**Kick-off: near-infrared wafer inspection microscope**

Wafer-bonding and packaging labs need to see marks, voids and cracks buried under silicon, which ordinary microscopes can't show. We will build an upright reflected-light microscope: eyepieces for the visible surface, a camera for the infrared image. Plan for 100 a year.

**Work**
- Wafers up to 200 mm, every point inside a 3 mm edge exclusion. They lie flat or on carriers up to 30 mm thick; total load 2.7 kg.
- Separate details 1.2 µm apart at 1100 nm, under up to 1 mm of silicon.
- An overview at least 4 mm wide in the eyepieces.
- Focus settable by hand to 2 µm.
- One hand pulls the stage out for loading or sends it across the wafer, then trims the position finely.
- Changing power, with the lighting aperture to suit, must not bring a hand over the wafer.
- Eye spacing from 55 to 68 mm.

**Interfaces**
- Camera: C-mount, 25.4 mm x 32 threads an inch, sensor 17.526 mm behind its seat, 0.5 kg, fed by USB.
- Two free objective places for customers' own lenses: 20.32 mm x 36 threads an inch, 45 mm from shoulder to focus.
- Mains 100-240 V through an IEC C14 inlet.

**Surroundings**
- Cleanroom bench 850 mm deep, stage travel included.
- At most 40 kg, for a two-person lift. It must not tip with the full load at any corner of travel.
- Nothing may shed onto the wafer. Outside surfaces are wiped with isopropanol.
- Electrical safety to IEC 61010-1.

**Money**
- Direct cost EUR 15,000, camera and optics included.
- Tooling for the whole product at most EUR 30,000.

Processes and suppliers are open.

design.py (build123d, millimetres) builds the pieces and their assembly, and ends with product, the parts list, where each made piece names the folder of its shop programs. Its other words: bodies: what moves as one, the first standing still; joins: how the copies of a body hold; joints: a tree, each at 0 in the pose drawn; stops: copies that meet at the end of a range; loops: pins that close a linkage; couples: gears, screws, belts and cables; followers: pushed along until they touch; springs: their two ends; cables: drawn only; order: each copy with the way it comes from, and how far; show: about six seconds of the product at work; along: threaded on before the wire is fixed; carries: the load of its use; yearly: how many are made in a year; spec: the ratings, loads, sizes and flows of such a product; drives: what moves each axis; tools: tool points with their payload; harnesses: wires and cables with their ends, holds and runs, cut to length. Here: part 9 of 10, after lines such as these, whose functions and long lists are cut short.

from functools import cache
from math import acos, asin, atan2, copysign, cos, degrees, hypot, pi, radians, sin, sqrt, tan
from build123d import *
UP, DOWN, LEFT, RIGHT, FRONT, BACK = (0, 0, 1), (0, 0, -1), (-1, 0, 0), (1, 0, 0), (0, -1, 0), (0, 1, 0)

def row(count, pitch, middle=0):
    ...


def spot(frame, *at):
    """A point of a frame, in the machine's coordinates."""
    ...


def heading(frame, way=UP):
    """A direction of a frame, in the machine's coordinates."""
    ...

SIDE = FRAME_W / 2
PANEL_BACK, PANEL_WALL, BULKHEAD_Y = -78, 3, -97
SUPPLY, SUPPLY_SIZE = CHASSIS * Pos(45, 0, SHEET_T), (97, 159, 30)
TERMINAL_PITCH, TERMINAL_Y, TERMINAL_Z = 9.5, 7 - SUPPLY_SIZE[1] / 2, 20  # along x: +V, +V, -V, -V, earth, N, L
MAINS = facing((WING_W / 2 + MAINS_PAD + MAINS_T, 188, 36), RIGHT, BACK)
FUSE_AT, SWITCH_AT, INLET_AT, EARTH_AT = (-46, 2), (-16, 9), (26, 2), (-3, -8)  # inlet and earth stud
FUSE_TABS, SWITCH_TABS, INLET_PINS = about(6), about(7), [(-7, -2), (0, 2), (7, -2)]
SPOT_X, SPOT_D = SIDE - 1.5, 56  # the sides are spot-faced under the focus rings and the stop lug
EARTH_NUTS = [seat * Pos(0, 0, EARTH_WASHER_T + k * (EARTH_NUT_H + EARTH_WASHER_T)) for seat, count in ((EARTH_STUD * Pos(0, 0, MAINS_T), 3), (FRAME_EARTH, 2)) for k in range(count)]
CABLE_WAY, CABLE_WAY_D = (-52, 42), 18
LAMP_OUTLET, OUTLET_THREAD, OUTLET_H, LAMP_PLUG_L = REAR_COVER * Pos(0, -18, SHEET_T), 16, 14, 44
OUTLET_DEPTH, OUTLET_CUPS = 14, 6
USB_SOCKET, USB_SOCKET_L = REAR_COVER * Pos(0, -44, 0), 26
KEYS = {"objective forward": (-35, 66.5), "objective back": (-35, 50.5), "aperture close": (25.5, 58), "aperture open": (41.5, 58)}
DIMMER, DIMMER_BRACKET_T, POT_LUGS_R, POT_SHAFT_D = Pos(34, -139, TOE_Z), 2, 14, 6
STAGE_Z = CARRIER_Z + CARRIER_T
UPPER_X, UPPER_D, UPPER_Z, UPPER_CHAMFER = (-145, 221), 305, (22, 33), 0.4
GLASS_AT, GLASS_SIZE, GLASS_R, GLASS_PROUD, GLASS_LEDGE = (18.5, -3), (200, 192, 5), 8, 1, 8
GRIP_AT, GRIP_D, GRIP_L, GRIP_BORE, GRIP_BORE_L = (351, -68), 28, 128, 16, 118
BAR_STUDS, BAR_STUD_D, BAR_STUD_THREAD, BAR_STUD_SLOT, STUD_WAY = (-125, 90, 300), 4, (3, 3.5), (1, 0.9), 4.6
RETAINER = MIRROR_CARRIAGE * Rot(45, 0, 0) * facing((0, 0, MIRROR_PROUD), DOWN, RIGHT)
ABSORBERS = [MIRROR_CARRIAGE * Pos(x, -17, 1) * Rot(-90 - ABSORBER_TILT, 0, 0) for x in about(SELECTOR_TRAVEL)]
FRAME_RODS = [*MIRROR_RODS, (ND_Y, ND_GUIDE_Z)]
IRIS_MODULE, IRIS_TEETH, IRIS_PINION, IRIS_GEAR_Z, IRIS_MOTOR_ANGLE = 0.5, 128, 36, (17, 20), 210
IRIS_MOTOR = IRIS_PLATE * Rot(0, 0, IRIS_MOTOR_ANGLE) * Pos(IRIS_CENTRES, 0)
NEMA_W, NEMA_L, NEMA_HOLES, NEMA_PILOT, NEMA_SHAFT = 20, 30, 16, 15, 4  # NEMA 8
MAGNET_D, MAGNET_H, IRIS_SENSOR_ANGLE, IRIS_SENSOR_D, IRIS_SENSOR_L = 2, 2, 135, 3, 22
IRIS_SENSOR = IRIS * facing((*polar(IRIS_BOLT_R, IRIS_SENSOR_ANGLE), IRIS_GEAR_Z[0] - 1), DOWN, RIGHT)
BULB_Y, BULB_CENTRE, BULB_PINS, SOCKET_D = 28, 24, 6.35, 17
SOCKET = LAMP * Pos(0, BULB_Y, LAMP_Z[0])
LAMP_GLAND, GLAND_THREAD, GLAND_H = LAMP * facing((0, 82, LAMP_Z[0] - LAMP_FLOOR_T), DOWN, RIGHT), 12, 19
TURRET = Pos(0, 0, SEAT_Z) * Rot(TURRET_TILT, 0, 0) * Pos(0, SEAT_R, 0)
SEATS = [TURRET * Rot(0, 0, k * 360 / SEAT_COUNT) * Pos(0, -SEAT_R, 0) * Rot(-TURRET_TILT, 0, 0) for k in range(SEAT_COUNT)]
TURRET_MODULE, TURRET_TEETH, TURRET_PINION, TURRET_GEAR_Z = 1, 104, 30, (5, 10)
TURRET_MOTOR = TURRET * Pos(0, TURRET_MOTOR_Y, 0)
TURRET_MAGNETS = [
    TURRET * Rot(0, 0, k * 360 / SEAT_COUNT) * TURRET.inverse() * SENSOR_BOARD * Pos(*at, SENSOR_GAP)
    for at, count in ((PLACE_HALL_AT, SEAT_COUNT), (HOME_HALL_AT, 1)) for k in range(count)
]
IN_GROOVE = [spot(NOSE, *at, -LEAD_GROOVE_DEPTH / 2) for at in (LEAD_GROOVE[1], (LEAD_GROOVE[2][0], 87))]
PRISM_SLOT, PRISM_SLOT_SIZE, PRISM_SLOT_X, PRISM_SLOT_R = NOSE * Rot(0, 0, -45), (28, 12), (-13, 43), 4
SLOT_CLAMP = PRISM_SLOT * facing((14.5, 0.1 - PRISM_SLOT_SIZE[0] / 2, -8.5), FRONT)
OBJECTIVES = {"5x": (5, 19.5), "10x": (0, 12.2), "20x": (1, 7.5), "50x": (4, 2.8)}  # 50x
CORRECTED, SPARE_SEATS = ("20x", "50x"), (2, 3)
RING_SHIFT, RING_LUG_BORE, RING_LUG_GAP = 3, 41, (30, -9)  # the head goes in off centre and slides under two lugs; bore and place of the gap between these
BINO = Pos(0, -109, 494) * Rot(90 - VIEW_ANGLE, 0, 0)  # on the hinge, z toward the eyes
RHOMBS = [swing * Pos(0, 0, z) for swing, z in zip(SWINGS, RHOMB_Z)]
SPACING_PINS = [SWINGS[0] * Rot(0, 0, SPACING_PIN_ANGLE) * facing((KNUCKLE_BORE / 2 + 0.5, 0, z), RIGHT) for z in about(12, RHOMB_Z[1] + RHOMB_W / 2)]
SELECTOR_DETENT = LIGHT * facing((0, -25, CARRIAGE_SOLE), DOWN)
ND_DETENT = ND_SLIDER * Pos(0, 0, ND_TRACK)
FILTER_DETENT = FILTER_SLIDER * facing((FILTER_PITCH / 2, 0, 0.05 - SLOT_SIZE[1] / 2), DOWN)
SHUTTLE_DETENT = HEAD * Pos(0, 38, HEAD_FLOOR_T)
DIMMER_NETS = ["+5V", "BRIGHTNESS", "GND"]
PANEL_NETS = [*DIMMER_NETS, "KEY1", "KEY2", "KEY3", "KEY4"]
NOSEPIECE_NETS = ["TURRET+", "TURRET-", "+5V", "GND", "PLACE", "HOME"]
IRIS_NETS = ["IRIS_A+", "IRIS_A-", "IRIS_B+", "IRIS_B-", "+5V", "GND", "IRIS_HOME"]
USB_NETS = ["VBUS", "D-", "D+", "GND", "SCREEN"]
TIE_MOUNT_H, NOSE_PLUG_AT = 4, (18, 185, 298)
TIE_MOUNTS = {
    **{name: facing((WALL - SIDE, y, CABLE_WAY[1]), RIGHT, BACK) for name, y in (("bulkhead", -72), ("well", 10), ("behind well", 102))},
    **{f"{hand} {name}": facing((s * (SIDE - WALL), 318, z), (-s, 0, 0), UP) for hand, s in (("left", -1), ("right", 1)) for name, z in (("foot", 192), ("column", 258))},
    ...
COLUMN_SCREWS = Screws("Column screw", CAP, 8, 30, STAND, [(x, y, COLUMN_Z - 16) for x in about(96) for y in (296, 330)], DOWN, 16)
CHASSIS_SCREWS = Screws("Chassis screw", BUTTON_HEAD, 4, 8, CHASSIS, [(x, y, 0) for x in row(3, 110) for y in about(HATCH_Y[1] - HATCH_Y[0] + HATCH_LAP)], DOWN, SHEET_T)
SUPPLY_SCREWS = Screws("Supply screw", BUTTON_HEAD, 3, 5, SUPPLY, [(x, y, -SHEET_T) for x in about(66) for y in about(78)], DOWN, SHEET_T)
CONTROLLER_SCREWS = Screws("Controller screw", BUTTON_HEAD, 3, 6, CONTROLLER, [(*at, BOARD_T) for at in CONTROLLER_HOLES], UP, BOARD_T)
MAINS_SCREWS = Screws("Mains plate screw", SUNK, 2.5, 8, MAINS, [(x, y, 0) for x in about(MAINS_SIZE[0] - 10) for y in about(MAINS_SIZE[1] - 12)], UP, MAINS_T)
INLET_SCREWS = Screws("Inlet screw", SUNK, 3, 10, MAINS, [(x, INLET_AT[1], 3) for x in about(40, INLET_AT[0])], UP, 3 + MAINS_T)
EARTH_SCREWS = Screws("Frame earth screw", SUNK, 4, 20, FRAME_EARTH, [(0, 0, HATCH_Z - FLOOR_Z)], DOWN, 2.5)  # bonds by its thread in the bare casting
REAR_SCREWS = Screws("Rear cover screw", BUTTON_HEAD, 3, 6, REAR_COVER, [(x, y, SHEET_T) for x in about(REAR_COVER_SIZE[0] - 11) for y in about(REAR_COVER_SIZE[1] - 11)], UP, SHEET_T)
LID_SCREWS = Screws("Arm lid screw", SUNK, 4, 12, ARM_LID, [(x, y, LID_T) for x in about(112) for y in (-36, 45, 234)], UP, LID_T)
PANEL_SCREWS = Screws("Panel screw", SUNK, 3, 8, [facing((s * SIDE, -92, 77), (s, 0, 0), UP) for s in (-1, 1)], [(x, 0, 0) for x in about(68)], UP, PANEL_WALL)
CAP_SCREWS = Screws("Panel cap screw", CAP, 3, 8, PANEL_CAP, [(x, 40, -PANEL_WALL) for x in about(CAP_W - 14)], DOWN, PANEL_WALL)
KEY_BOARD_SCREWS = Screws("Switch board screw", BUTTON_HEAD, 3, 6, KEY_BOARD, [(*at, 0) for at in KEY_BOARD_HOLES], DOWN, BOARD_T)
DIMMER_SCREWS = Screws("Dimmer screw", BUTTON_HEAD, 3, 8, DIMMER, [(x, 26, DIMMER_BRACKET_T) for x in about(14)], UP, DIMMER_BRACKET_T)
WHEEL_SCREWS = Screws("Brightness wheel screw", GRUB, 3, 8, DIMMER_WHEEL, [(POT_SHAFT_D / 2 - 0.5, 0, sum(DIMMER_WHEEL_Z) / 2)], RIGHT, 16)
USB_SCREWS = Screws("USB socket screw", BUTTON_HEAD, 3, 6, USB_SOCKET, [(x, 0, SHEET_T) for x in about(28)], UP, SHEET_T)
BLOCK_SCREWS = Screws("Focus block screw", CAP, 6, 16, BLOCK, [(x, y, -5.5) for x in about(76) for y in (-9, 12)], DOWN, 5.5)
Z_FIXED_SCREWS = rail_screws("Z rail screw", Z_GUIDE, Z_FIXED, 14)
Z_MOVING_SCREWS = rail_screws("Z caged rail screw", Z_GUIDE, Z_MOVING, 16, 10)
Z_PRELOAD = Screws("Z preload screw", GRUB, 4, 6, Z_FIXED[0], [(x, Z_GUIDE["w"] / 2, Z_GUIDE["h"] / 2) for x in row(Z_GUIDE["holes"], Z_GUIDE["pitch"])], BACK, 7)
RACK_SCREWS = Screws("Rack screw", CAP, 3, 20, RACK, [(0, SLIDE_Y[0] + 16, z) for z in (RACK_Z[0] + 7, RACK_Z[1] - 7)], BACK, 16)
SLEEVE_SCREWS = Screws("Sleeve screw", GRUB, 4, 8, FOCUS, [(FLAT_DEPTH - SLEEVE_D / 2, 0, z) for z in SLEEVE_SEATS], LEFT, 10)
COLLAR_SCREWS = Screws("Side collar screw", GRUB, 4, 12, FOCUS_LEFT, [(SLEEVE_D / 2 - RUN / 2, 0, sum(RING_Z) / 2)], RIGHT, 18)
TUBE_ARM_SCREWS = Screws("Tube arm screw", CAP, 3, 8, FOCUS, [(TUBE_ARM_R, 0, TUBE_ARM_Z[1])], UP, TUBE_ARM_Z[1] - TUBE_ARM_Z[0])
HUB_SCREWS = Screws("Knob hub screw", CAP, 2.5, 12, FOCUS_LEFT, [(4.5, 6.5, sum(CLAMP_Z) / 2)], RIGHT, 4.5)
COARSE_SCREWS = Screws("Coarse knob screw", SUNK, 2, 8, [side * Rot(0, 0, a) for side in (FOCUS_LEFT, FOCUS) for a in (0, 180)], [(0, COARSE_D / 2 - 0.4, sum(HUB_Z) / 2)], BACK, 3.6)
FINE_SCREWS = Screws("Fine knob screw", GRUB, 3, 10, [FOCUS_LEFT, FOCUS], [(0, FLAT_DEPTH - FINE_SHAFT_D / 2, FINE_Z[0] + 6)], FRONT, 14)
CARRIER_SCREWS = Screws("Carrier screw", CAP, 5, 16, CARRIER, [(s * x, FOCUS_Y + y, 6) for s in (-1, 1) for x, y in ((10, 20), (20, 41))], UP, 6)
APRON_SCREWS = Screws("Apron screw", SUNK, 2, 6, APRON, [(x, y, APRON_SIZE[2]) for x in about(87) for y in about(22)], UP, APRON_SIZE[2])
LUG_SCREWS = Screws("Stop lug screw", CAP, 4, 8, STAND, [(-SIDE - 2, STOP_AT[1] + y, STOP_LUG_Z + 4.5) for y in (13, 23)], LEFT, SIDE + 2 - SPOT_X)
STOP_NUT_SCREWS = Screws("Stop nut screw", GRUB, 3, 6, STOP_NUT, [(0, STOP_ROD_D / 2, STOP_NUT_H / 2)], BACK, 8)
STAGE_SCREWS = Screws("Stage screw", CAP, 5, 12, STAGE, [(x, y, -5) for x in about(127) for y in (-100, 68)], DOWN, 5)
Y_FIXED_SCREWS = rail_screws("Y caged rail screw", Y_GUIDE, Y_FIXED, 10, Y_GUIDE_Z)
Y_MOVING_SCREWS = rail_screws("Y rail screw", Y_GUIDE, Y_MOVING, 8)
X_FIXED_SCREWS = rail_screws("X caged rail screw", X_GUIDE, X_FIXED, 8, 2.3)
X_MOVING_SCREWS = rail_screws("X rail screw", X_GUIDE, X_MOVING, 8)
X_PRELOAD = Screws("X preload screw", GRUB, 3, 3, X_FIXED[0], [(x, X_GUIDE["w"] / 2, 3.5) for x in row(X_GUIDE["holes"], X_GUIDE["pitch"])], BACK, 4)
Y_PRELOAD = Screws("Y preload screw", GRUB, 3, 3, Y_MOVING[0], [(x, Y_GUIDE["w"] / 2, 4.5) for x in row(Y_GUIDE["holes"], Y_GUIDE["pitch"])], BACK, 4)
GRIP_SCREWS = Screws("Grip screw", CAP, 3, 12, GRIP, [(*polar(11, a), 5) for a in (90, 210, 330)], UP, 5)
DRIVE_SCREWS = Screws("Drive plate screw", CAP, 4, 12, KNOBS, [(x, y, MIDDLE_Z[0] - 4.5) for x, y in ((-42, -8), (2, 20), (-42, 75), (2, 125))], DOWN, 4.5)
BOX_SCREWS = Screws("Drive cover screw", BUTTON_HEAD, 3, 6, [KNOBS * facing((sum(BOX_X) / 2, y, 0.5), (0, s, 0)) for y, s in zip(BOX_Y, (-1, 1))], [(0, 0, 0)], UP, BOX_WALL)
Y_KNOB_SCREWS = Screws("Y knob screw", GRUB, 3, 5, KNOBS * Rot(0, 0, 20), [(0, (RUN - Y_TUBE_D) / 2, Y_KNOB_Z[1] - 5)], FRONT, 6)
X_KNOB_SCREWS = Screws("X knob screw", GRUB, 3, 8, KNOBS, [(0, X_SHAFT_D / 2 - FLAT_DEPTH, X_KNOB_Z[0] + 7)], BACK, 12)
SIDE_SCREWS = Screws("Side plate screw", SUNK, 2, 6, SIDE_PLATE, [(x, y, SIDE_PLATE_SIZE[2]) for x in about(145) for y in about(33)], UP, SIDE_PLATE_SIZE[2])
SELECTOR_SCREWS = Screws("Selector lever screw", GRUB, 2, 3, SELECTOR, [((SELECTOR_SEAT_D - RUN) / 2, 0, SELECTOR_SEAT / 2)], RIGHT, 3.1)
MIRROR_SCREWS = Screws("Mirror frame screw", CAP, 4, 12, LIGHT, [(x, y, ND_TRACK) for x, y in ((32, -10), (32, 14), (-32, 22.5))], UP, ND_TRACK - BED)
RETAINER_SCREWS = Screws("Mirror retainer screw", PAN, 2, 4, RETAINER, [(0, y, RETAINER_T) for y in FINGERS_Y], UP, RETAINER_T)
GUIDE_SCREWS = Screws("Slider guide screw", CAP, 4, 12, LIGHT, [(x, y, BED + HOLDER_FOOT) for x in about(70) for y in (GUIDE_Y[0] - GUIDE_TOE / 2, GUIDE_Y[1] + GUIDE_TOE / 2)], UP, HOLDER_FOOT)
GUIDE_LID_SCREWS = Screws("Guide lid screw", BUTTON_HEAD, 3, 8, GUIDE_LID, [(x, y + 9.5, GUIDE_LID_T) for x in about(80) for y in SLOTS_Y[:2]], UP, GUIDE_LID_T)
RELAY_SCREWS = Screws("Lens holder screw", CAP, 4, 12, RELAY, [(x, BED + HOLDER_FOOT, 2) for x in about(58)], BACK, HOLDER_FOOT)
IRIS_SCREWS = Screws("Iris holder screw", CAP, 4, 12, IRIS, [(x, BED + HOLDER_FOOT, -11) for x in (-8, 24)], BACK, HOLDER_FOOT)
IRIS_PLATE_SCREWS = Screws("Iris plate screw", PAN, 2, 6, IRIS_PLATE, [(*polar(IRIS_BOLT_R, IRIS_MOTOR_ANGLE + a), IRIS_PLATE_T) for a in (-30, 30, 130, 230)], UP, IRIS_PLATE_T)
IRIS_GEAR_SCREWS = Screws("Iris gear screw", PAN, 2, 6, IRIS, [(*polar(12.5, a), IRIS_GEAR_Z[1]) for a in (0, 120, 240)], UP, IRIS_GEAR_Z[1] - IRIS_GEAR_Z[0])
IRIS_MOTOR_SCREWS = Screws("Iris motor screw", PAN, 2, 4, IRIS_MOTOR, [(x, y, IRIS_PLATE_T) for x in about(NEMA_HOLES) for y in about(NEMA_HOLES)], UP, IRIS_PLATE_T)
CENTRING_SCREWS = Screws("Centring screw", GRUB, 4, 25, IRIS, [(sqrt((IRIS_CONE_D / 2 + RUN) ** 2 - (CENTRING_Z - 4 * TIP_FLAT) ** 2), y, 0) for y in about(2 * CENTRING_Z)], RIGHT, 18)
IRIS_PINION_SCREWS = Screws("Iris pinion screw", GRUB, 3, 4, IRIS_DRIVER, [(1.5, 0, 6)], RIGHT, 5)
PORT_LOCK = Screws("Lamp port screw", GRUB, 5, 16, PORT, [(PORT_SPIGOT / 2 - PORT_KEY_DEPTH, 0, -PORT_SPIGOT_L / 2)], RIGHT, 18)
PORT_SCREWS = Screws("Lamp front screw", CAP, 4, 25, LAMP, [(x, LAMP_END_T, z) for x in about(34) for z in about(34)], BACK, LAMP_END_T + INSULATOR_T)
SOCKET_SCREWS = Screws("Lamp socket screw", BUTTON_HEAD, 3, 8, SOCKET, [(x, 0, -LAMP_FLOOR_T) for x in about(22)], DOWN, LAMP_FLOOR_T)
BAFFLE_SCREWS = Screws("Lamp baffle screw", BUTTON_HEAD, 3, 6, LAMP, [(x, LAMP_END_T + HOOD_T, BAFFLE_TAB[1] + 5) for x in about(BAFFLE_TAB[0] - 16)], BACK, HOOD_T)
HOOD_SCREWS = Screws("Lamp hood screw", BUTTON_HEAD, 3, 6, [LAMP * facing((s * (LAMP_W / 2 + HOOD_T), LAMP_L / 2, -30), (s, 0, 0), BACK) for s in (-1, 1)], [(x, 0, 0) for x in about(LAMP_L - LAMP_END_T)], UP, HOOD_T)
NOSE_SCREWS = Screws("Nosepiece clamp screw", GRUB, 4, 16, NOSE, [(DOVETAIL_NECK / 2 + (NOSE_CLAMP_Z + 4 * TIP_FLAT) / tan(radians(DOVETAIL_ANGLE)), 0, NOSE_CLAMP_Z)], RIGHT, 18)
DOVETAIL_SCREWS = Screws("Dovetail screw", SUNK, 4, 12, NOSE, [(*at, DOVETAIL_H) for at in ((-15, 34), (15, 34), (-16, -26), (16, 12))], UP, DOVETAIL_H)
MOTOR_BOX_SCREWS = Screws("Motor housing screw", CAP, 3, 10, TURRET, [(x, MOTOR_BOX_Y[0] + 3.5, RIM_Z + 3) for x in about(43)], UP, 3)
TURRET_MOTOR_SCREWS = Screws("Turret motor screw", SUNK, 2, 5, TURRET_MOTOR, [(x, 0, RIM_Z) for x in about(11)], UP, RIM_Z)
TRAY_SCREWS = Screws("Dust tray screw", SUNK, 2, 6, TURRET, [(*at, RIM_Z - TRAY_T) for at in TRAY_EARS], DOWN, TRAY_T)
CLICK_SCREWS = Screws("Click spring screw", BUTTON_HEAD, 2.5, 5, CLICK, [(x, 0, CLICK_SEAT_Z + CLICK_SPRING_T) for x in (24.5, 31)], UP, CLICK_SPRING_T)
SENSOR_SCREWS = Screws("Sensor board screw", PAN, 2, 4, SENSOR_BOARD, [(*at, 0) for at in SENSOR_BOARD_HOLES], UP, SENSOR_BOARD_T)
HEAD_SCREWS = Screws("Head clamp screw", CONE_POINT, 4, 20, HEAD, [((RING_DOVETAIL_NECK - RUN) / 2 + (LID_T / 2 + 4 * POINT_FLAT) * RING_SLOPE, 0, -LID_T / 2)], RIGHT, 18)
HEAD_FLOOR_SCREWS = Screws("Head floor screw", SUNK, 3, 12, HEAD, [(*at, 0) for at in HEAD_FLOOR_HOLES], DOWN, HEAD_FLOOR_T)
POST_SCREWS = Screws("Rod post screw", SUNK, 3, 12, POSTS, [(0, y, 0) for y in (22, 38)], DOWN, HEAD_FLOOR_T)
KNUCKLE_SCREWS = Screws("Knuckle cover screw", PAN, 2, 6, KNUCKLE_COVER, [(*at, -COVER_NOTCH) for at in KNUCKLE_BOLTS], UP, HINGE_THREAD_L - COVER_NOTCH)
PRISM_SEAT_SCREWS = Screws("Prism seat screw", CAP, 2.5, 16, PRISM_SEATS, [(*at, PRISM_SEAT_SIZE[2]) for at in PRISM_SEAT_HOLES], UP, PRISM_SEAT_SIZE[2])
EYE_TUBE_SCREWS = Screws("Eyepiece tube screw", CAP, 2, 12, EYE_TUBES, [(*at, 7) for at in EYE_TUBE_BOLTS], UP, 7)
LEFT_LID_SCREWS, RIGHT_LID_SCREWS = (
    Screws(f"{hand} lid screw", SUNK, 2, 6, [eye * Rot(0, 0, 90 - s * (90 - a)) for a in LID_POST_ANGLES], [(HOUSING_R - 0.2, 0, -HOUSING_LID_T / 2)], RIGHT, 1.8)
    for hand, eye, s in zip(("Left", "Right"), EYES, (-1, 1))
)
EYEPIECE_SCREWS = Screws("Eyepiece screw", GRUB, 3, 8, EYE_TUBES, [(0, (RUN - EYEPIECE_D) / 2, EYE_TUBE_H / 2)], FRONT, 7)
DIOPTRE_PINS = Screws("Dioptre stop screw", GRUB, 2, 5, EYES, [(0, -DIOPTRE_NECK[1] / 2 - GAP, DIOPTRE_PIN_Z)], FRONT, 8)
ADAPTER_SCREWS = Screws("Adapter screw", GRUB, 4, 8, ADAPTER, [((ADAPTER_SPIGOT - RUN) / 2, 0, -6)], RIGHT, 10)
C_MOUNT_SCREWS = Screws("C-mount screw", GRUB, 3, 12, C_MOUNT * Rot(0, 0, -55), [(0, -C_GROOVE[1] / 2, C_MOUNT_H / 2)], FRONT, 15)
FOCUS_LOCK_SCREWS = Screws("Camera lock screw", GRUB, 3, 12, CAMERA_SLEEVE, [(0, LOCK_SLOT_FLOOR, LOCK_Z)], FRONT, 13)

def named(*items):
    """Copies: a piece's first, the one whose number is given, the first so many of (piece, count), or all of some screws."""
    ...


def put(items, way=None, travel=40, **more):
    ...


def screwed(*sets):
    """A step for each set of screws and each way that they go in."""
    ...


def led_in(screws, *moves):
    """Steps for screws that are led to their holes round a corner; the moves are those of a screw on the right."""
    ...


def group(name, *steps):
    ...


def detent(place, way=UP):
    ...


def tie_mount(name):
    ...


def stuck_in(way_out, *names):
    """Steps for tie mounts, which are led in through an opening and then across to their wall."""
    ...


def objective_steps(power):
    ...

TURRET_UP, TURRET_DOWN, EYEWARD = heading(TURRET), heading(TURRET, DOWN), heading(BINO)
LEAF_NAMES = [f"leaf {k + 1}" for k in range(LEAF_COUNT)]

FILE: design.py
TURRET_RATIO, IRIS_RATIO = TURRET_TEETH / TURRET_PINION, IRIS_TEETH / IRIS_PINION

ORDER = [
    put("Base"), put(["Front foot", ("Rear foot", 4)], DOWN, 10),
    *stuck_in([0, 0, 100], "bulkhead", "well"), *stuck_in([0, 0, -120], "lamp feed", "nosepiece drop", "usb", "rib", "iris drop", "deck", "mains"),
    put(tie_mount("behind well"), RIGHT, 10),
    put("Focus block", UP, 130), *screwed(BLOCK_SCREWS),
    group(
        "focus drive", put("Focus sleeve"), *[put(name, LEFT, 200) for name in ("Gear plate", "Friction washer", "Tension spring washer", "Tension ring")],
        put("Pinion shaft", RIGHT, 200), put("Output gear", RIGHT, 20),
        group("coarse tube", put("Coarse tube"), put("Tube arm", RIGHT, 10)), put("@coarse tube", RIGHT, 210), *screwed(TUBE_ARM_SCREWS),
        *[step for k in (3, 2, 1) for step in (
            group(f"compound gear {k}", put(f"Train pinion-{k}"), put(f"Train wheel-{k}", RIGHT, 10)), put(f"@compound gear {k}", RIGHT, 20), put(f"Gear pin-{k}", RIGHT, 25))],
    ),
    put("@focus drive", RIGHT, 280), *screwed(SLEEVE_SCREWS),
    put("Side collar", LEFT), *screwed(COLLAR_SCREWS), put("Knob hub", LEFT), *screwed(HUB_SCREWS),
    group("fine shaft", put("Fine shaft"), put("Input gear", RIGHT)), put("@fine shaft", RIGHT, 300),
    put("Coarse knob-1", LEFT, 60), put("Coarse knob-2", RIGHT, 60), *screwed(COARSE_SCREWS),
    *[put(f"{name}-{k + 1}", way) for name in ("Fine spring washer", "Fine knob") for k, way in enumerate((LEFT, RIGHT))], *screwed(FINE_SCREWS),
    group(
        "focus slide", put("Focus slide"), put("Rack shim", FRONT, 20), put("Rack", FRONT, 20), *screwed(RACK_SCREWS),
        *[put([f"Z caged rail-{k}", f"Z rail-{k}"], FRONT) for k in (1, 2)], *screwed(Z_MOVING_SCREWS),
    ),
    put("@focus slide", path=[[0, 8, 0], [0, 0, 140]]), *led_in(Z_FIXED_SCREWS, (0, 20, 0), (0, 0, 160)), *screwed(Z_PRELOAD),
    *[step for k in (1, 2) for step in (
        group(f"balancer {k}", put(f"Spring guide-{k}"), put(f"Spring nut-{k}", DOWN), *[put(f"{name}-{k}", UP, 160) for name in ("Balance spring", "Spring cup", "Cup bolt")]),
        put(f"@balancer {k}", UP, 140))],
    group("carrier", put("Stage carrier"), put("Carrier apron", FRONT), *screwed(APRON_SCREWS)), put("@carrier", UP, 90), *screwed(CARRIER_SCREWS),
    group(
        "dimmer", put("Dimmer bracket"), put(["Potentiometer", "Potentiometer shaft"], DOWN, 25), put("Potentiometer nut", UP, 20), put("Brightness wheel", UP, 20),
        *screwed(WHEEL_SCREWS),
    ),
    put("@dimmer", UP, 30), *screwed(DIMMER_SCREWS),
    group(
        "panel", put("Front panel"), put(("Insert", 4), BACK, 90),
        group("panel cap", put("Panel cap"), put(["Insert-5", "Insert-6"], DOWN, 10)), put("@panel cap", UP, 10), *screwed(CAP_SCREWS),
        group("switch board", put("Switch board"), *[put([f"Key switch-{k + 1}", f"Key cap-{k + 1}"], FRONT, 10) for k in range(len(KEYS))]),
        put("@switch board", BACK, 90), *screwed(KEY_BOARD_SCREWS),
    ),
    put("@panel", FRONT, 90), *screwed(PANEL_SCREWS),
    group("arm", put("Arm"), *stuck_in([0, 70, 0], "left foot", "left column", "right foot", "right column"), *stuck_in([0, -40, 80], "arm"), *stuck_in([0, -180, 0], "keel")),
    put(("Column dowel", 2), UP, 15), put("@arm", UP), *led_in(COLUMN_SCREWS, (0, 0, -130)),
    *screwed(EARTH_SCREWS), *[put(f"Earth {name}-{k}", path=[[0, 0, 14], [-30, 0, 0], [0, 0, -40]]) for k in (4, 5) for name in ("washer", "nut")],
    group(
        "mains", put("Mains plate"), put("Mains switch", RIGHT), put("Fuse holder", RIGHT), put("Fuse holder nut", LEFT), put("Mains inlet", RIGHT), *screwed(INLET_SCREWS),
        put(("Inlet nut", 2), LEFT), put("Earth stud", RIGHT, 20), *[put(f"Earth {name}-{k}", LEFT) for k in (1, 2, 3) for name in ("washer", "nut")],
    ),
    put("@mains", RIGHT, 50), *screwed(MAINS_SCREWS),
    group(
        "mirror unit", put("Mirror frame"), detent(SELECTOR_DETENT),
        group("ND slider", put("ND slider"), detent(ND_DETENT, DOWN), put("ND filter", BACK, 10)), put("@ND slider", UP, 60),
        group(
            "mirror carriage", put("Mirror carriage"), put(("Absorber", 2), heading(ABSORBERS[0])),
            put(["Infrared half mirror", "Visible half mirror"], heading(RETAINER), 10), put("Mirror retainer", heading(RETAINER), 10), *screwed(RETAINER_SCREWS),
        ),
        put("@mirror carriage", UP, 50), put(("Mirror rod", len(FRAME_RODS)), LEFT, 110),
    ),
    put("@mirror unit", UP, 90), *screwed(MIRROR_SCREWS), put("ND rod", RIGHT, 70), put("Selector panel", FRONT, 20),
    put("Selector stem", FRONT, 70), put("Selector lever", FRONT, 20), *screwed(SELECTOR_SCREWS),
    group("slider guide", put("Slider guide"), put("Pupil lens", FRONT, 15), put("Lens ring-1", FRONT, 10), put("Illuminator stop", BACK, 10)),
    put("@slider guide", UP, 90), *screwed(GUIDE_SCREWS), put("Guide lid", UP), *screwed(GUIDE_LID_SCREWS),
    put("Side plate", RIGHT, 10), *screwed(SIDE_SCREWS), put(("Slot blank", 2), RIGHT, 12),
    group("filter slider", put("Filter slider"), put("Band-pass filter", BACK, 10), put("Filter rod", RIGHT, 10), put("Filter pin", UP)),
    put("@filter slider", RIGHT, 100), detent(FILTER_DETENT),
    group("relay", put("Lens holder"), put("Relay lens", FRONT, 15), put("Lens ring-2", FRONT, 10)), put("@relay", UP, 90), *screwed(RELAY_SCREWS),
    group(
        "aperture stop", put("Iris holder"),
        group(
            "iris", put("Iris case"), put("Iris pin", BACK, 15),
            *[step for k, name in enumerate(LEAF_NAMES, 1) for step in (
                group(name, put(f"Iris leaf-{k}"), put(f"Leaf pin-{2 * k - 1}", BACK, 5), put(f"Leaf pin-{2 * k}", FRONT, 5)), put(f"@{name}", FRONT, 15))],
            put("Iris ring", FRONT, 15),
            group("iris drive", put("Iris plate"), put(["Iris motor", "Iris motor shaft"], BACK), *screwed(IRIS_MOTOR_SCREWS)), put("@iris drive", FRONT, 50), *screwed(IRIS_PLATE_SCREWS),
            put("Iris sensor", BACK, 25), group("iris gear", put("Iris gear"), put("Iris magnet", BACK, 5)), put("@iris gear", FRONT, 15), *screwed(IRIS_GEAR_SCREWS),
            put("Iris pinion", FRONT, 15), *screwed(IRIS_PINION_SCREWS),
        ),
        put("@iris", FRONT), put("Iris plunger", LEFT, 30), *screwed(CENTRING_SCREWS),
    ),
    put("@aperture stop", UP, 90), *screwed(IRIS_SCREWS),
    group("lamp port", put("Lamp port"), put("Collector lens", BACK, 20), put("Lens ring-3", BACK, 10)), put("@lamp port", BACK, 100),
    put(PORT_LOCK, LEFT, 55), put("Lamp insulator", BACK, 10), put("Lamp front", BACK, 10), *screwed(PORT_SCREWS),
    group("lamp floor", put("Lamp floor"), put("Lamp gland", DOWN, 15), put("Lamp gland nut", UP, 15)), put("@lamp floor", DOWN, 5), put(["Lamp floor screw-1", "Lamp floor screw-3"], DOWN, 12),
    put("Lamp socket", UP, 130), *screwed(SOCKET_SCREWS), put("Halogen bulb", UP, 110), put("Lamp baffle", UP, 60), *screwed(BAFFLE_SCREWS),
    group("lamp back", put("Lamp back"), put("Reflector", FRONT, 10)), put("@lamp back", BACK, 70), put(["Lamp floor screw-2", "Lamp floor screw-4"], DOWN, 12),
    put("Lamp hood", UP, 130), *screwed(HOOD_SCREWS),
    group(
        "nosepiece", put("Nosepiece body"), put("Sensor board", TURRET_DOWN), *screwed(SENSOR_SCREWS),
        group(
            "turret", put("Turret"), put("Turret ring", TURRET_UP, 10), put(("Turret magnet", len(TURRET_MAGNETS)), TURRET_UP, 5), put(["Turret bearing inner-1", "Turret bearing outer-1"], TURRET_DOWN, 15),
            put(["Turret bearing inner-2", "Turret bearing outer-2"], TURRET_UP, 15),
        ),
        group("spindle", put("Turret spindle"), put("Bearing spring washer", TURRET_UP), put("Bearing spacer", TURRET_UP)), put("@turret", TURRET_DOWN), put("@spindle", TURRET_DOWN),
        put("Click ball", TURRET_UP), put("Click spring", TURRET_UP), *screwed(CLICK_SCREWS), put("Nosepiece dovetail", UP, 10), *screwed(DOVETAIL_SCREWS),
        put("Dummy slider", heading(PRISM_SLOT, RIGHT), 70), put("Slider clamp screw", heading(SLOT_CLAMP)),
        group(
            "turret drive", put("Motor housing"), put(["Turret motor", "Turret motor shaft"], heading(TURRET, BACK)), *screwed(TURRET_MOTOR_SCREWS),
            put("Turret pinion", TURRET_UP, 10), put("Drive dog", TURRET_UP, 10),
        ),
        put("@turret drive", TURRET_DOWN), *screwed(MOTOR_BOX_SCREWS), put("Dust tray", TURRET_DOWN), *screwed(TRAY_SCREWS),
        *[step for power in OBJECTIVES for step in objective_steps(power)], *[put(f"Seat plug-{k + 1}", heading(SEATS[seat], DOWN), 60) for k, seat in enumerate(SPARE_SEATS)],
    ),
    put("@nosepiece", FRONT, 210), *screwed(NOSE_SCREWS),
    put("Arm lid", UP, 10), *screwed(LID_SCREWS), put("Lid plug", UP, 10),
    group("rear cover", put("Rear cover"), put("Lamp outlet", BACK, 20), put("Lamp outlet nut", FRONT, 20), put("USB socket", FRONT, 10), *screwed(USB_SCREWS)),
    put("@rear cover", BACK), *screwed(REAR_SCREWS), put("Lamp plug", BACK, 15),
    group(
        "chassis", put("Bottom cover"), put(("Standoff", 4), DOWN, 12), put("Power supply", UP), *screwed(SUPPLY_SCREWS), put("Controller board", UP), *screwed(CONTROLLER_SCREWS),
    ),
    put("@chassis", DOWN, 50), *screwed(CHASSIS_SCREWS),
    put("Analyser blank-1", LEFT, 12), put("Analyser blank-2", RIGHT, 12),

    group(
        "stage", put("X slide"),
        group("clutch bar", put("Clutch bar"), put("Clutch spring-1", BACK, 16)), put("@clutch bar", DOWN, 15), put(("Bar stud", len(BAR_STUDS)), DOWN, 15),
        group(
            "grip", put("Grip"), put(["Clutch latch", "Clutch button"], FRONT, 25),
            *[put(name, UP, GRIP_L) for name in ("Clutch crank", "Crank spacer-1", "Crank spacer-2")], put("Sheave pin-2", RIGHT), put("Cable sheave", UP), put("Sheave pin-1", RIGHT),
        ),
        put("@grip", DOWN, 15), *screwed(GRIP_SCREWS), put("Clutch lid", UP, 10),
        *[put([f"X caged rail-{k}", f"X rail-{k}"], DOWN, 15) for k in (1, 2)], *screwed(X_MOVING_SCREWS),
        group("y slide", put("Y slide"), put("End pin-2", UP, 15), put("End buffer-2", UP, 10)), put("@y slide", DOWN, 20), *screwed(X_FIXED_SCREWS, X_PRELOAD),
        *[put([f"Y caged rail-{k}", f"Y rail-{k}"], DOWN, 15) for k in (1, 2)], *screwed(Y_MOVING_SCREWS),
        group("stage base", put("Stage base"), put("End pin-1", UP, 15), put("End buffer-1", UP, 10)), put("@stage base", DOWN, 20), *screwed(Y_FIXED_SCREWS, Y_PRELOAD),
        group(
            "knob stem", put("Knob stem"), put("Stem bush-1", DOWN, 10), put("Stem bush-2", UP, 10), put("Drive plate", UP, 20),
            group("x shaft", put("X shaft"), put("X wheel", UP, 10), put("X spacer", DOWN, 125)), put("@x shaft", UP, 120),
        ),
        put("@knob stem", DOWN), *screwed(DRIVE_SCREWS),
        group(
            "swing arm", put("Swing arm"), put("Lift post", UP, 10), put("Lift roller", UP, 10), put("Y pulley", DOWN, 15), put("Y spacer", UP, 10), put("Y wheel", UP, 10),
            put("Swing dowel", RIGHT, 10), put("Swing spring", RIGHT, 20),
        ),
        put("@swing arm", DOWN, 130), put("Swing stud", DOWN, 15), put("Stem circlip-2", DOWN, 80), put("Y tube", DOWN, 100), put("Stem circlip-1", DOWN, 10),
        put("Y belt", in_place="wound"), put("Drive cover", DOWN, 110), *screwed(BOX_SCREWS),
        put("Y knob", DOWN, 50), *screwed(Y_KNOB_SCREWS), put("X knob", DOWN, 20), *screwed(X_KNOB_SCREWS), put("Stage glass", UP, 10),
    ),
    put("@stage", path=[[0, 0, 4], [0, -340, 0]]), *led_in(STAGE_SCREWS, (0, 0, -8), (0, -120, 0)),
    put("Stop rod", DOWN, 15), put("Stop lug", path=[[SPOT_X - SIDE - 0.2, 0, 0], [0, 0, -45]]), *screwed(LUG_SCREWS), put("Stop nut", DOWN, 30), *screwed(STOP_NUT_SCREWS),
    group(
        "head", put("Head shell"),
        group(
            "head floor", put("Head floor"), put("Head dovetail", DOWN, 20), put("Dust window", DOWN, 10), put("Tube lens", UP, 15), put("Lens ring-4", UP, 10),
            group(
                "shuttle", put("Rod post-1"), put(("Shuttle rod", 2), RIGHT, 10),
                group("prism", put("Prism shuttle"), detent(SHUTTLE_DETENT, DOWN), put("Erecting prism", UP)), put("@prism", RIGHT, 80), put("Rod post-2", RIGHT, 10),
            ),
            put("@shuttle", UP), *screwed(POST_SCREWS),
        ),
        put("@head floor", DOWN, 60), *screwed(HEAD_FLOOR_SCREWS), put("Path rod", RIGHT, 60),
        group("left prism", put("Splitter prism"), put("Compensator", EYEWARD, 10), put("Prism seat-1", heading(RHOMBS[0], FRONT), 10)),
        *[put(name, EYEWARD, 80) for name in ("Hinge plate", "Left housing", "Hinge shim-1", "Hinge spring washer-1", "Hinge tube-1", "@left prism", named(PRISM_SEAT_SCREWS)[:2], "Knuckle cover")],
        *screwed(KNUCKLE_SCREWS),
        group("right prism", put("Rhomb prism"), put("Prism seat-2", heading(RHOMBS[1], BACK), 10)),
        group("right housing", put("Right housing"), put(("Spacing pin", 2), heading(SPACING_PINS[0]), 10)),
        *[put(name, EYEWARD, 80) for name in ("Knuckle washer", "@right housing", "Hinge shim-2", "Hinge spring washer-2", "Hinge tube-2", "@right prism", named(PRISM_SEAT_SCREWS)[2:])],
        put(["Left housing lid", "Right housing lid"], EYEWARD, 10), *screwed(LEFT_LID_SCREWS, RIGHT_LID_SCREWS), put("Hinge cap", EYEWARD, 15),
        put(("Eyepiece tube", 2), EYEWARD, 30), *screwed(EYE_TUBE_SCREWS),
        group("photo tube", put("Photo tube"), put("Path glass", UP, 90)), put("@photo tube", UP, 60),
    ),
    put("@head", path=[[RING_SHIFT, 0, 0], [0, 0, 15]]), *screwed(HEAD_SCREWS),
    *[step for k in (1, 2) for step in (
        group(f"eyepiece cell {k}", put(f"Eyepiece cell-{k}"), *[put(f"{name}-{k}", EYEWARD) for name in ("Field lens", "Eyepiece spacer", "Eye lens", "Eyepiece ring")]),
        group(
            f"eyepiece {k}", put(f"Eyepiece barrel-{k}"), put(f"Field stop-{k}", heading(BINO, DOWN), 15),
            *[put(name, EYEWARD) for name in (f"Dioptre ring-{k}", f"@eyepiece cell {k}", f"Eye guard-{k}")],
        ),
        put(f"@eyepiece {k}", EYEWARD))],
    *screwed(EYEPIECE_SCREWS, DIOPTRE_PINS),
    group(
        "camera", put("Camera adapter"), put("Camera focus ring", UP, 25), put("Camera sleeve", UP), put("C-mount", UP, 15), *screwed(FOCUS_LOCK_SCREWS, C_MOUNT_SCREWS),
        put("Camera", UP, 10),
    ),
    put("@camera", UP, 20), *screwed(ADAPTER_SCREWS),
]


def terminal(piece, by, frame, at, out, row=None, **more):
    """The end of a harness on a bought unit, in the unit's frame."""
    return {"on": named(piece)[0], "by": by, "at": spot(frame, *at), "out": heading(frame, out), **({"row": heading(frame, row)} if row else {}), **more}


def supply_forks(*numbers):
    """Forks under the supply's terminal screws, which count from +V."""
    places = [(row(7, TERMINAL_PITCH)[number - 1], TERMINAL_Y, TERMINAL_Z) for number in numbers]
    middle = (sum(x for x, *_ in places) / len(places), TERMINAL_Y, TERMINAL_Z)
    return terminal("Power supply", "fork", SUPPLY, middle, FRONT, UP, pins={str(k): spot(SUPPLY, *at) for k, at in enumerate(places, 1)})


def socket(ref, board="Controller board"):
    return {"board": named(board)[0], "ref": ref}


def ties(bundle, *names):
    """Cable ties round a bundle of that diameter, on the mounts of these names."""
    return {name: {"tie": tie_mount(name), "at": spot(TIE_MOUNTS[name], 0, 0, TIE_MOUNT_H + bundle / 2), "along": heading(TIE_MOUNTS[name], RIGHT)} for name in names}


def wires(nets, start, end, size, colours, amps, first=1):
    """Wires from the pins of start, from first on, to the pins of end in turn."""
    return [[net, f"{start}.{first + k}", f"{end}.{k + 1}", f"{size} {colour}", amps] for k, (net, colour) in enumerate(zip(nets, colours.split()))]


def mains_link(name, net, colour, start, end, *way):
    """One wire behind the mains plate; way is its length and the points that it passes."""
    run = ["a", way[0], *(spot(MAINS, *at) for at in way[1:]), "b"]
    return {"name": name, "after": "Earth nut-3", "ends": {"a": start, "b": end}, "runs": [run], "wires": wires([net], "a", "b", MAINS_WIRE, colour, MAINS_AMPS)}


MAINS_WIRE, MAINS_AMPS, LAMP_AMPS, LAMP_NETS = "0.75 mm2", 1.5, 8.3, ["LAMP+", "LAMP-"]
INLET_L, INLET_PE, INLET_N = (terminal("Mains inlet", "spade 4.8", MAINS * Pos(*INLET_AT), (*at, -20), DOWN) for at in INLET_PINS)
FUSE_IN, FUSE_OUT = (terminal("Fuse holder", "spade 4.8", MAINS * Pos(*FUSE_AT), (0, y, -32), DOWN) for y in FUSE_TABS)
SWITCH_IN, SWITCH_OUT = (terminal("Mains switch", "spade 4.8", MAINS * Pos(*SWITCH_AT), (0, y, -14), DOWN) for y in SWITCH_TABS)
EARTH_IN, EARTH_OUT, EARTH_BOND = (terminal("Earth stud", "ring M4", nut, (0, 0, 0), way, UP) for nut, way in zip(EARTH_NUTS, (RIGHT, FRONT, LEFT)))

# Mains, 100-240 V, 1.5 A: inlet, fuse and switch in the live core, to the supply; earth to a stud of its own, and from there to the supply's case and to the base.
# 12 V, 12.5 A: supply to the controller, which makes 5 V for its logic, the panel and the sensors.
# Lamp, 12 V, 8.3 A: the controller's step-down dimmer, which limits it to 10 A, the outlet in the rear cover, the lamp house's own lead.
# Turret motor, 0.3 A, and iris motor, 0.6 A a phase, behind a 2 A fuse: up the column, then along the keel and the arm's floor.
# The camera is fed by its own USB lead; the computer stands apart.
HARNESSES = [
    mains_link("Live link", "L", "brown", INLET_L, FUSE_IN, 100, (10, -8, -52), (-32, -8, -60)),
    mains_link("Fused link", "L fused", "brown", FUSE_OUT, SWITCH_IN, 65, (-31, 6, -58)),
    mains_link("Earth link", "PE", "green-yellow", INLET_PE, EARTH_IN, 75, (27, -8, -44), (24, -12, -22)),
    {
        "name": "Mains feed", "after": "@mains",
        "ends": {"switch": SWITCH_OUT, "inlet": INLET_N, "earth": EARTH_OUT, "supply": supply_forks(7, 6, 5)},
        "holds": {"fork": {"at": (112, 160, 68), "along": (-0.4, -0.9, 0)}, **ties(5, "mains")},
        "runs": [["switch", 40, "fork"], ["inlet", 85, "fork"], ["earth", 65, "fork"], {"via": ["fork", 50, "mains"], "cover": "sleeve"}, ["mains", 90, "supply"]],
        "wires": [
            [net, f"{start}.1", f"supply.{k + 1}", f"{MAINS_WIRE} {colour}", MAINS_AMPS]
            for k, (net, start, colour) in enumerate((("L switched", "switch", "brown"), ("N", "inlet", "blue"), ("PE", "earth", "green-yellow")))
        ],
    },
    {
        "name": "Frame earth", "after": "@mains",
        "ends": {"plate": EARTH_BOND, "base": terminal(EARTH_SCREWS, "ring M4", EARTH_NUTS[-1], (0, 0, 0), FRONT, UP)},
        "runs": [["plate", 130, (135, 152, 22), (120, 185, 16), (128, 222, 18), "base"]],
        "wires": wires(["PE"], "plate", "base", MAINS_WIRE, "green-yellow", MAINS_AMPS),
    },
    {
        "name": "Supply lead", "after": "Controller screw-1",
        "ends": {"board": socket("J1"), "supply": supply_forks(1, 2, 3, 4)},
        "runs": [["board", 148, (-40, 170, 58), (-5, 135, 52), (26, 132, 32), "supply"]],
        "wires": wires(["+12V", "+12V", "GND", "GND"], "board", "supply", "AWG16", "red red black black", 5.3),
    },
    {
        "name": "Lamp feed", "after": "@rear cover",
        "ends": {"board": socket("J2"), "outlet": terminal("Lamp outlet", "solder", LAMP_OUTLET, (0, 0, -OUTLET_DEPTH), DOWN, RIGHT, pitch=OUTLET_CUPS)},
        "holds": ties(5, "rib", "lamp feed"),
        "runs": [{"via": ["board", 105, (-50, 205, 70), "rib", 135, (-30, 325, 62), "lamp feed", 148, (-18, 338, 135), (-16, 324, 190), "outlet"], "cover": "twisted"}],
        "wires": wires(LAMP_NETS, "board", "outlet", "AWG16 silicone", "red black", LAMP_AMPS),
    },
    {
        "name": "Lamp lead", "after": "Lamp socket screw-1",
        "ends": {
            "plug": terminal("Lamp outlet", "M12 power 2", LAMP_OUTLET, (0, 0, OUTLET_H + LAMP_PLUG_L), UP, drawn="Lamp plug-1", fitted_in_place=True, after="Lamp plug-1"),
            "cores": {"by": "strip", "at": spot(LAMP_GLAND, 0, 0, -10), "along": UP},
            "socket": terminal("Lamp socket", "screw", SOCKET, (0, SOCKET_D / 2, 21), BACK, RIGHT, pitch=BULB_PINS),
        },
        "holds": {"gland": {"by": "Lamp gland-1", "at": spot(LAMP_GLAND, 0, 0, 6), "along": UP}},
        "runs": [["plug", 120, "gland", 16, "cores", 55, "socket"]],
        "cables": [{"kind": "2x1.5 silicone cable", "d": 6.9, "from": "plug", "to": "cores", "cores": [["LAMP+", "1", "1", "red", LAMP_AMPS], ["LAMP-", "2", "2", "black", LAMP_AMPS]]}],
        "wires": wires(LAMP_NETS, "cores", "socket", "1.5 mm2 silicone", "red black", LAMP_AMPS),
    },
    {
        "name": "USB lead", "after": "@rear cover",
        "ends": {"board": socket("J6"), "socket": terminal("USB socket", "lead", USB_SOCKET, (0, 0, -USB_SOCKET_L), DOWN)},
        "holds": ties(4, "deck", "usb"),
        "runs": [["board", 148, (-10, 218, 80), "deck", 140, (16, 325, 68), "usb", 120, (10, 320, 145), "socket"]],
        "cables": [{"kind": "4x0.08 screened USB cable", "d": 4, "from": "board", "to": "socket", "cores": [
            [net, str(k), str(k), colour, 0.01] for k, (net, colour) in enumerate(zip(USB_NETS, ("red", "white", "green", "black", "grey")), 1)]}],
    },
    {
        "name": "Panel lead", "after": "@dimmer",
        "ends": {"board": socket("J3"), "panel": socket("J1", "Switch board")},
        "holds": {name: {**hold, "after": "Focus block-1"} for name, hold in ties(4, "bulkhead", "well", "behind well").items()},
        "runs": [{"via": ["panel", 105, (-28, -112, 66), (CABLE_WAY[0], BULKHEAD_Y, CABLE_WAY[1]), "bulkhead", 84, "well", 95, "behind well", 100, (-70, 150, 48), "board"], "cover": "sleeve"}],
        "wires": wires(PANEL_NETS, "board", "panel", "AWG26", "red white black yellow orange green blue", 0.01),
    },
    {
        "name": "Dimmer lead", "after": "Potentiometer nut-1",
        "ends": {"panel": socket("J2", "Switch board"), "lugs": terminal("Potentiometer", "solder", DIMMER, (-POT_LUGS_R, 0, -2.2), LEFT, BACK, pitch=5)},
        "runs": [["lugs", 95, (-5, -130, 36), (0, -112, 55), "panel"]],
        "wires": wires(DIMMER_NETS, "panel", "lugs", "AWG26", "red white black", 0.01),
    },
    # The nosepiece plugs in inside the keel; the loop behind the plugs lets them follow it out of the keel's mouth.
    {
        "name": "Nosepiece lead", "after": "@nosepiece",
        "ends": {
            "plug": {"by": "JST SM 6", "at": NOSE_PLUG_AT, "out": FRONT, "row": RIGHT, "mates": "Nosepiece feed.socket"},
            "sensors": {**socket("J1", "Sensor board"), "out": TURRET_UP, "after": "Sensor board-1"},
            "motor": terminal("Turret motor", "lead", TURRET_MOTOR, (0, 7.7, -28), BACK, RIGHT),
        },
        "holds": {"groove": {"by": "glue", "on": "Nosepiece body-1", "at": IN_GROOVE[1], "along": BACK, "after": "Sensor board screw-1"}, "fork": {"at": (18, 150, 303), "along": BACK}},
        "runs": [["sensors", 55, IN_GROOVE[0], "groove", 70, (27, 116, 314), "fork"], ["motor", 55, (0, 117, 296), "fork"], ["fork", 25, "plug"]],
        "wires": wires(NOSEPIECE_NETS[:2], "plug", "motor", "AWG26", "orange brown", 0.3) + wires(NOSEPIECE_NETS[2:], "plug", "sensors", "AWG28", "red black yellow green", 0.02, 3),
    },
    {
        "name": "Nosepiece feed", "after": "@nosepiece",
        "ends": {"board": socket("J4"), "socket": {"by": "JST SM 6", "at": NOSE_PLUG_AT, "out": BACK, "row": RIGHT, "mates": "Nosepiece lead.plug"}},
        "holds": ties(3.4, "keel", "right column", "right foot", "nosepiece drop"),
        "runs": [{"cover": "sleeve", "via": [
            "socket", 230, (0, 232, 298), (-28, 215, 296), (-22, 178, 304), (10, 172, 315), (38, 195, 310),
            "keel", 110, (42, 298, 295), "right column", 68, "right foot", 135, (25, 330, 163), (2, 341, 128), "nosepiece drop", 140, (-25, 320, 60), "board"]}],
        "wires": [
            [net, f"board.{k}", f"socket.{k}", f"{'AWG26' if k < 3 else 'AWG28'} {colour}", 0.3 if k < 3 else 0.02]
            for k, (net, colour) in enumerate(zip(NOSEPIECE_NETS, "orange brown red black yellow green".split()), 1)
        ],
    },
    {
        "name": "Iris lead", "after": "Iris holder screw-1",
        "ends": {
            "board": socket("J5"), "motor": terminal("Iris motor", "lead", IRIS_MOTOR, (0, -NEMA_W / 2, -26), FRONT, RIGHT),
            "sensor": terminal("Iris sensor", "lead", IRIS_SENSOR, (0, 0, IRIS_SENSOR_L), UP, RIGHT, pitch=0.8),
        },
        "holds": {"wall": {"at": (-53, 232, 352), "along": BACK}, **ties(3.8, "arm", "left column", "left foot", "iris drop")},
        "runs": [
            ["motor", 55, "wall"], ["sensor", 75, (-32, 208, 376), "wall"],
            {"via": ["wall", 28, "arm", 137, (-55, 305, 335), "left column", 68, "left foot", 140, (-27, 310, 160), (-27, 310, 118), "iris drop", 115, (-75, 325, 45), "board"], "cover": "sleeve"},
        ],
        "wires": wires(IRIS_NETS[:4], "board", "motor", "AWG26", "black green red blue", 0.6) + wires(IRIS_NETS[4:], "board", "sensor", "AWG28", "brown grey white", 0.01, 5),
    },
]

STAGE_TOP = STAGE_Z + UPPER_Z[1] + GLASS_PROUD
PAYLOAD = 27  # N of wafer and holder: the focus drive carries 15 kg with the stage

product = {
    "name": "Near-infrared wafer inspection microscope",
    "yearly": 100,
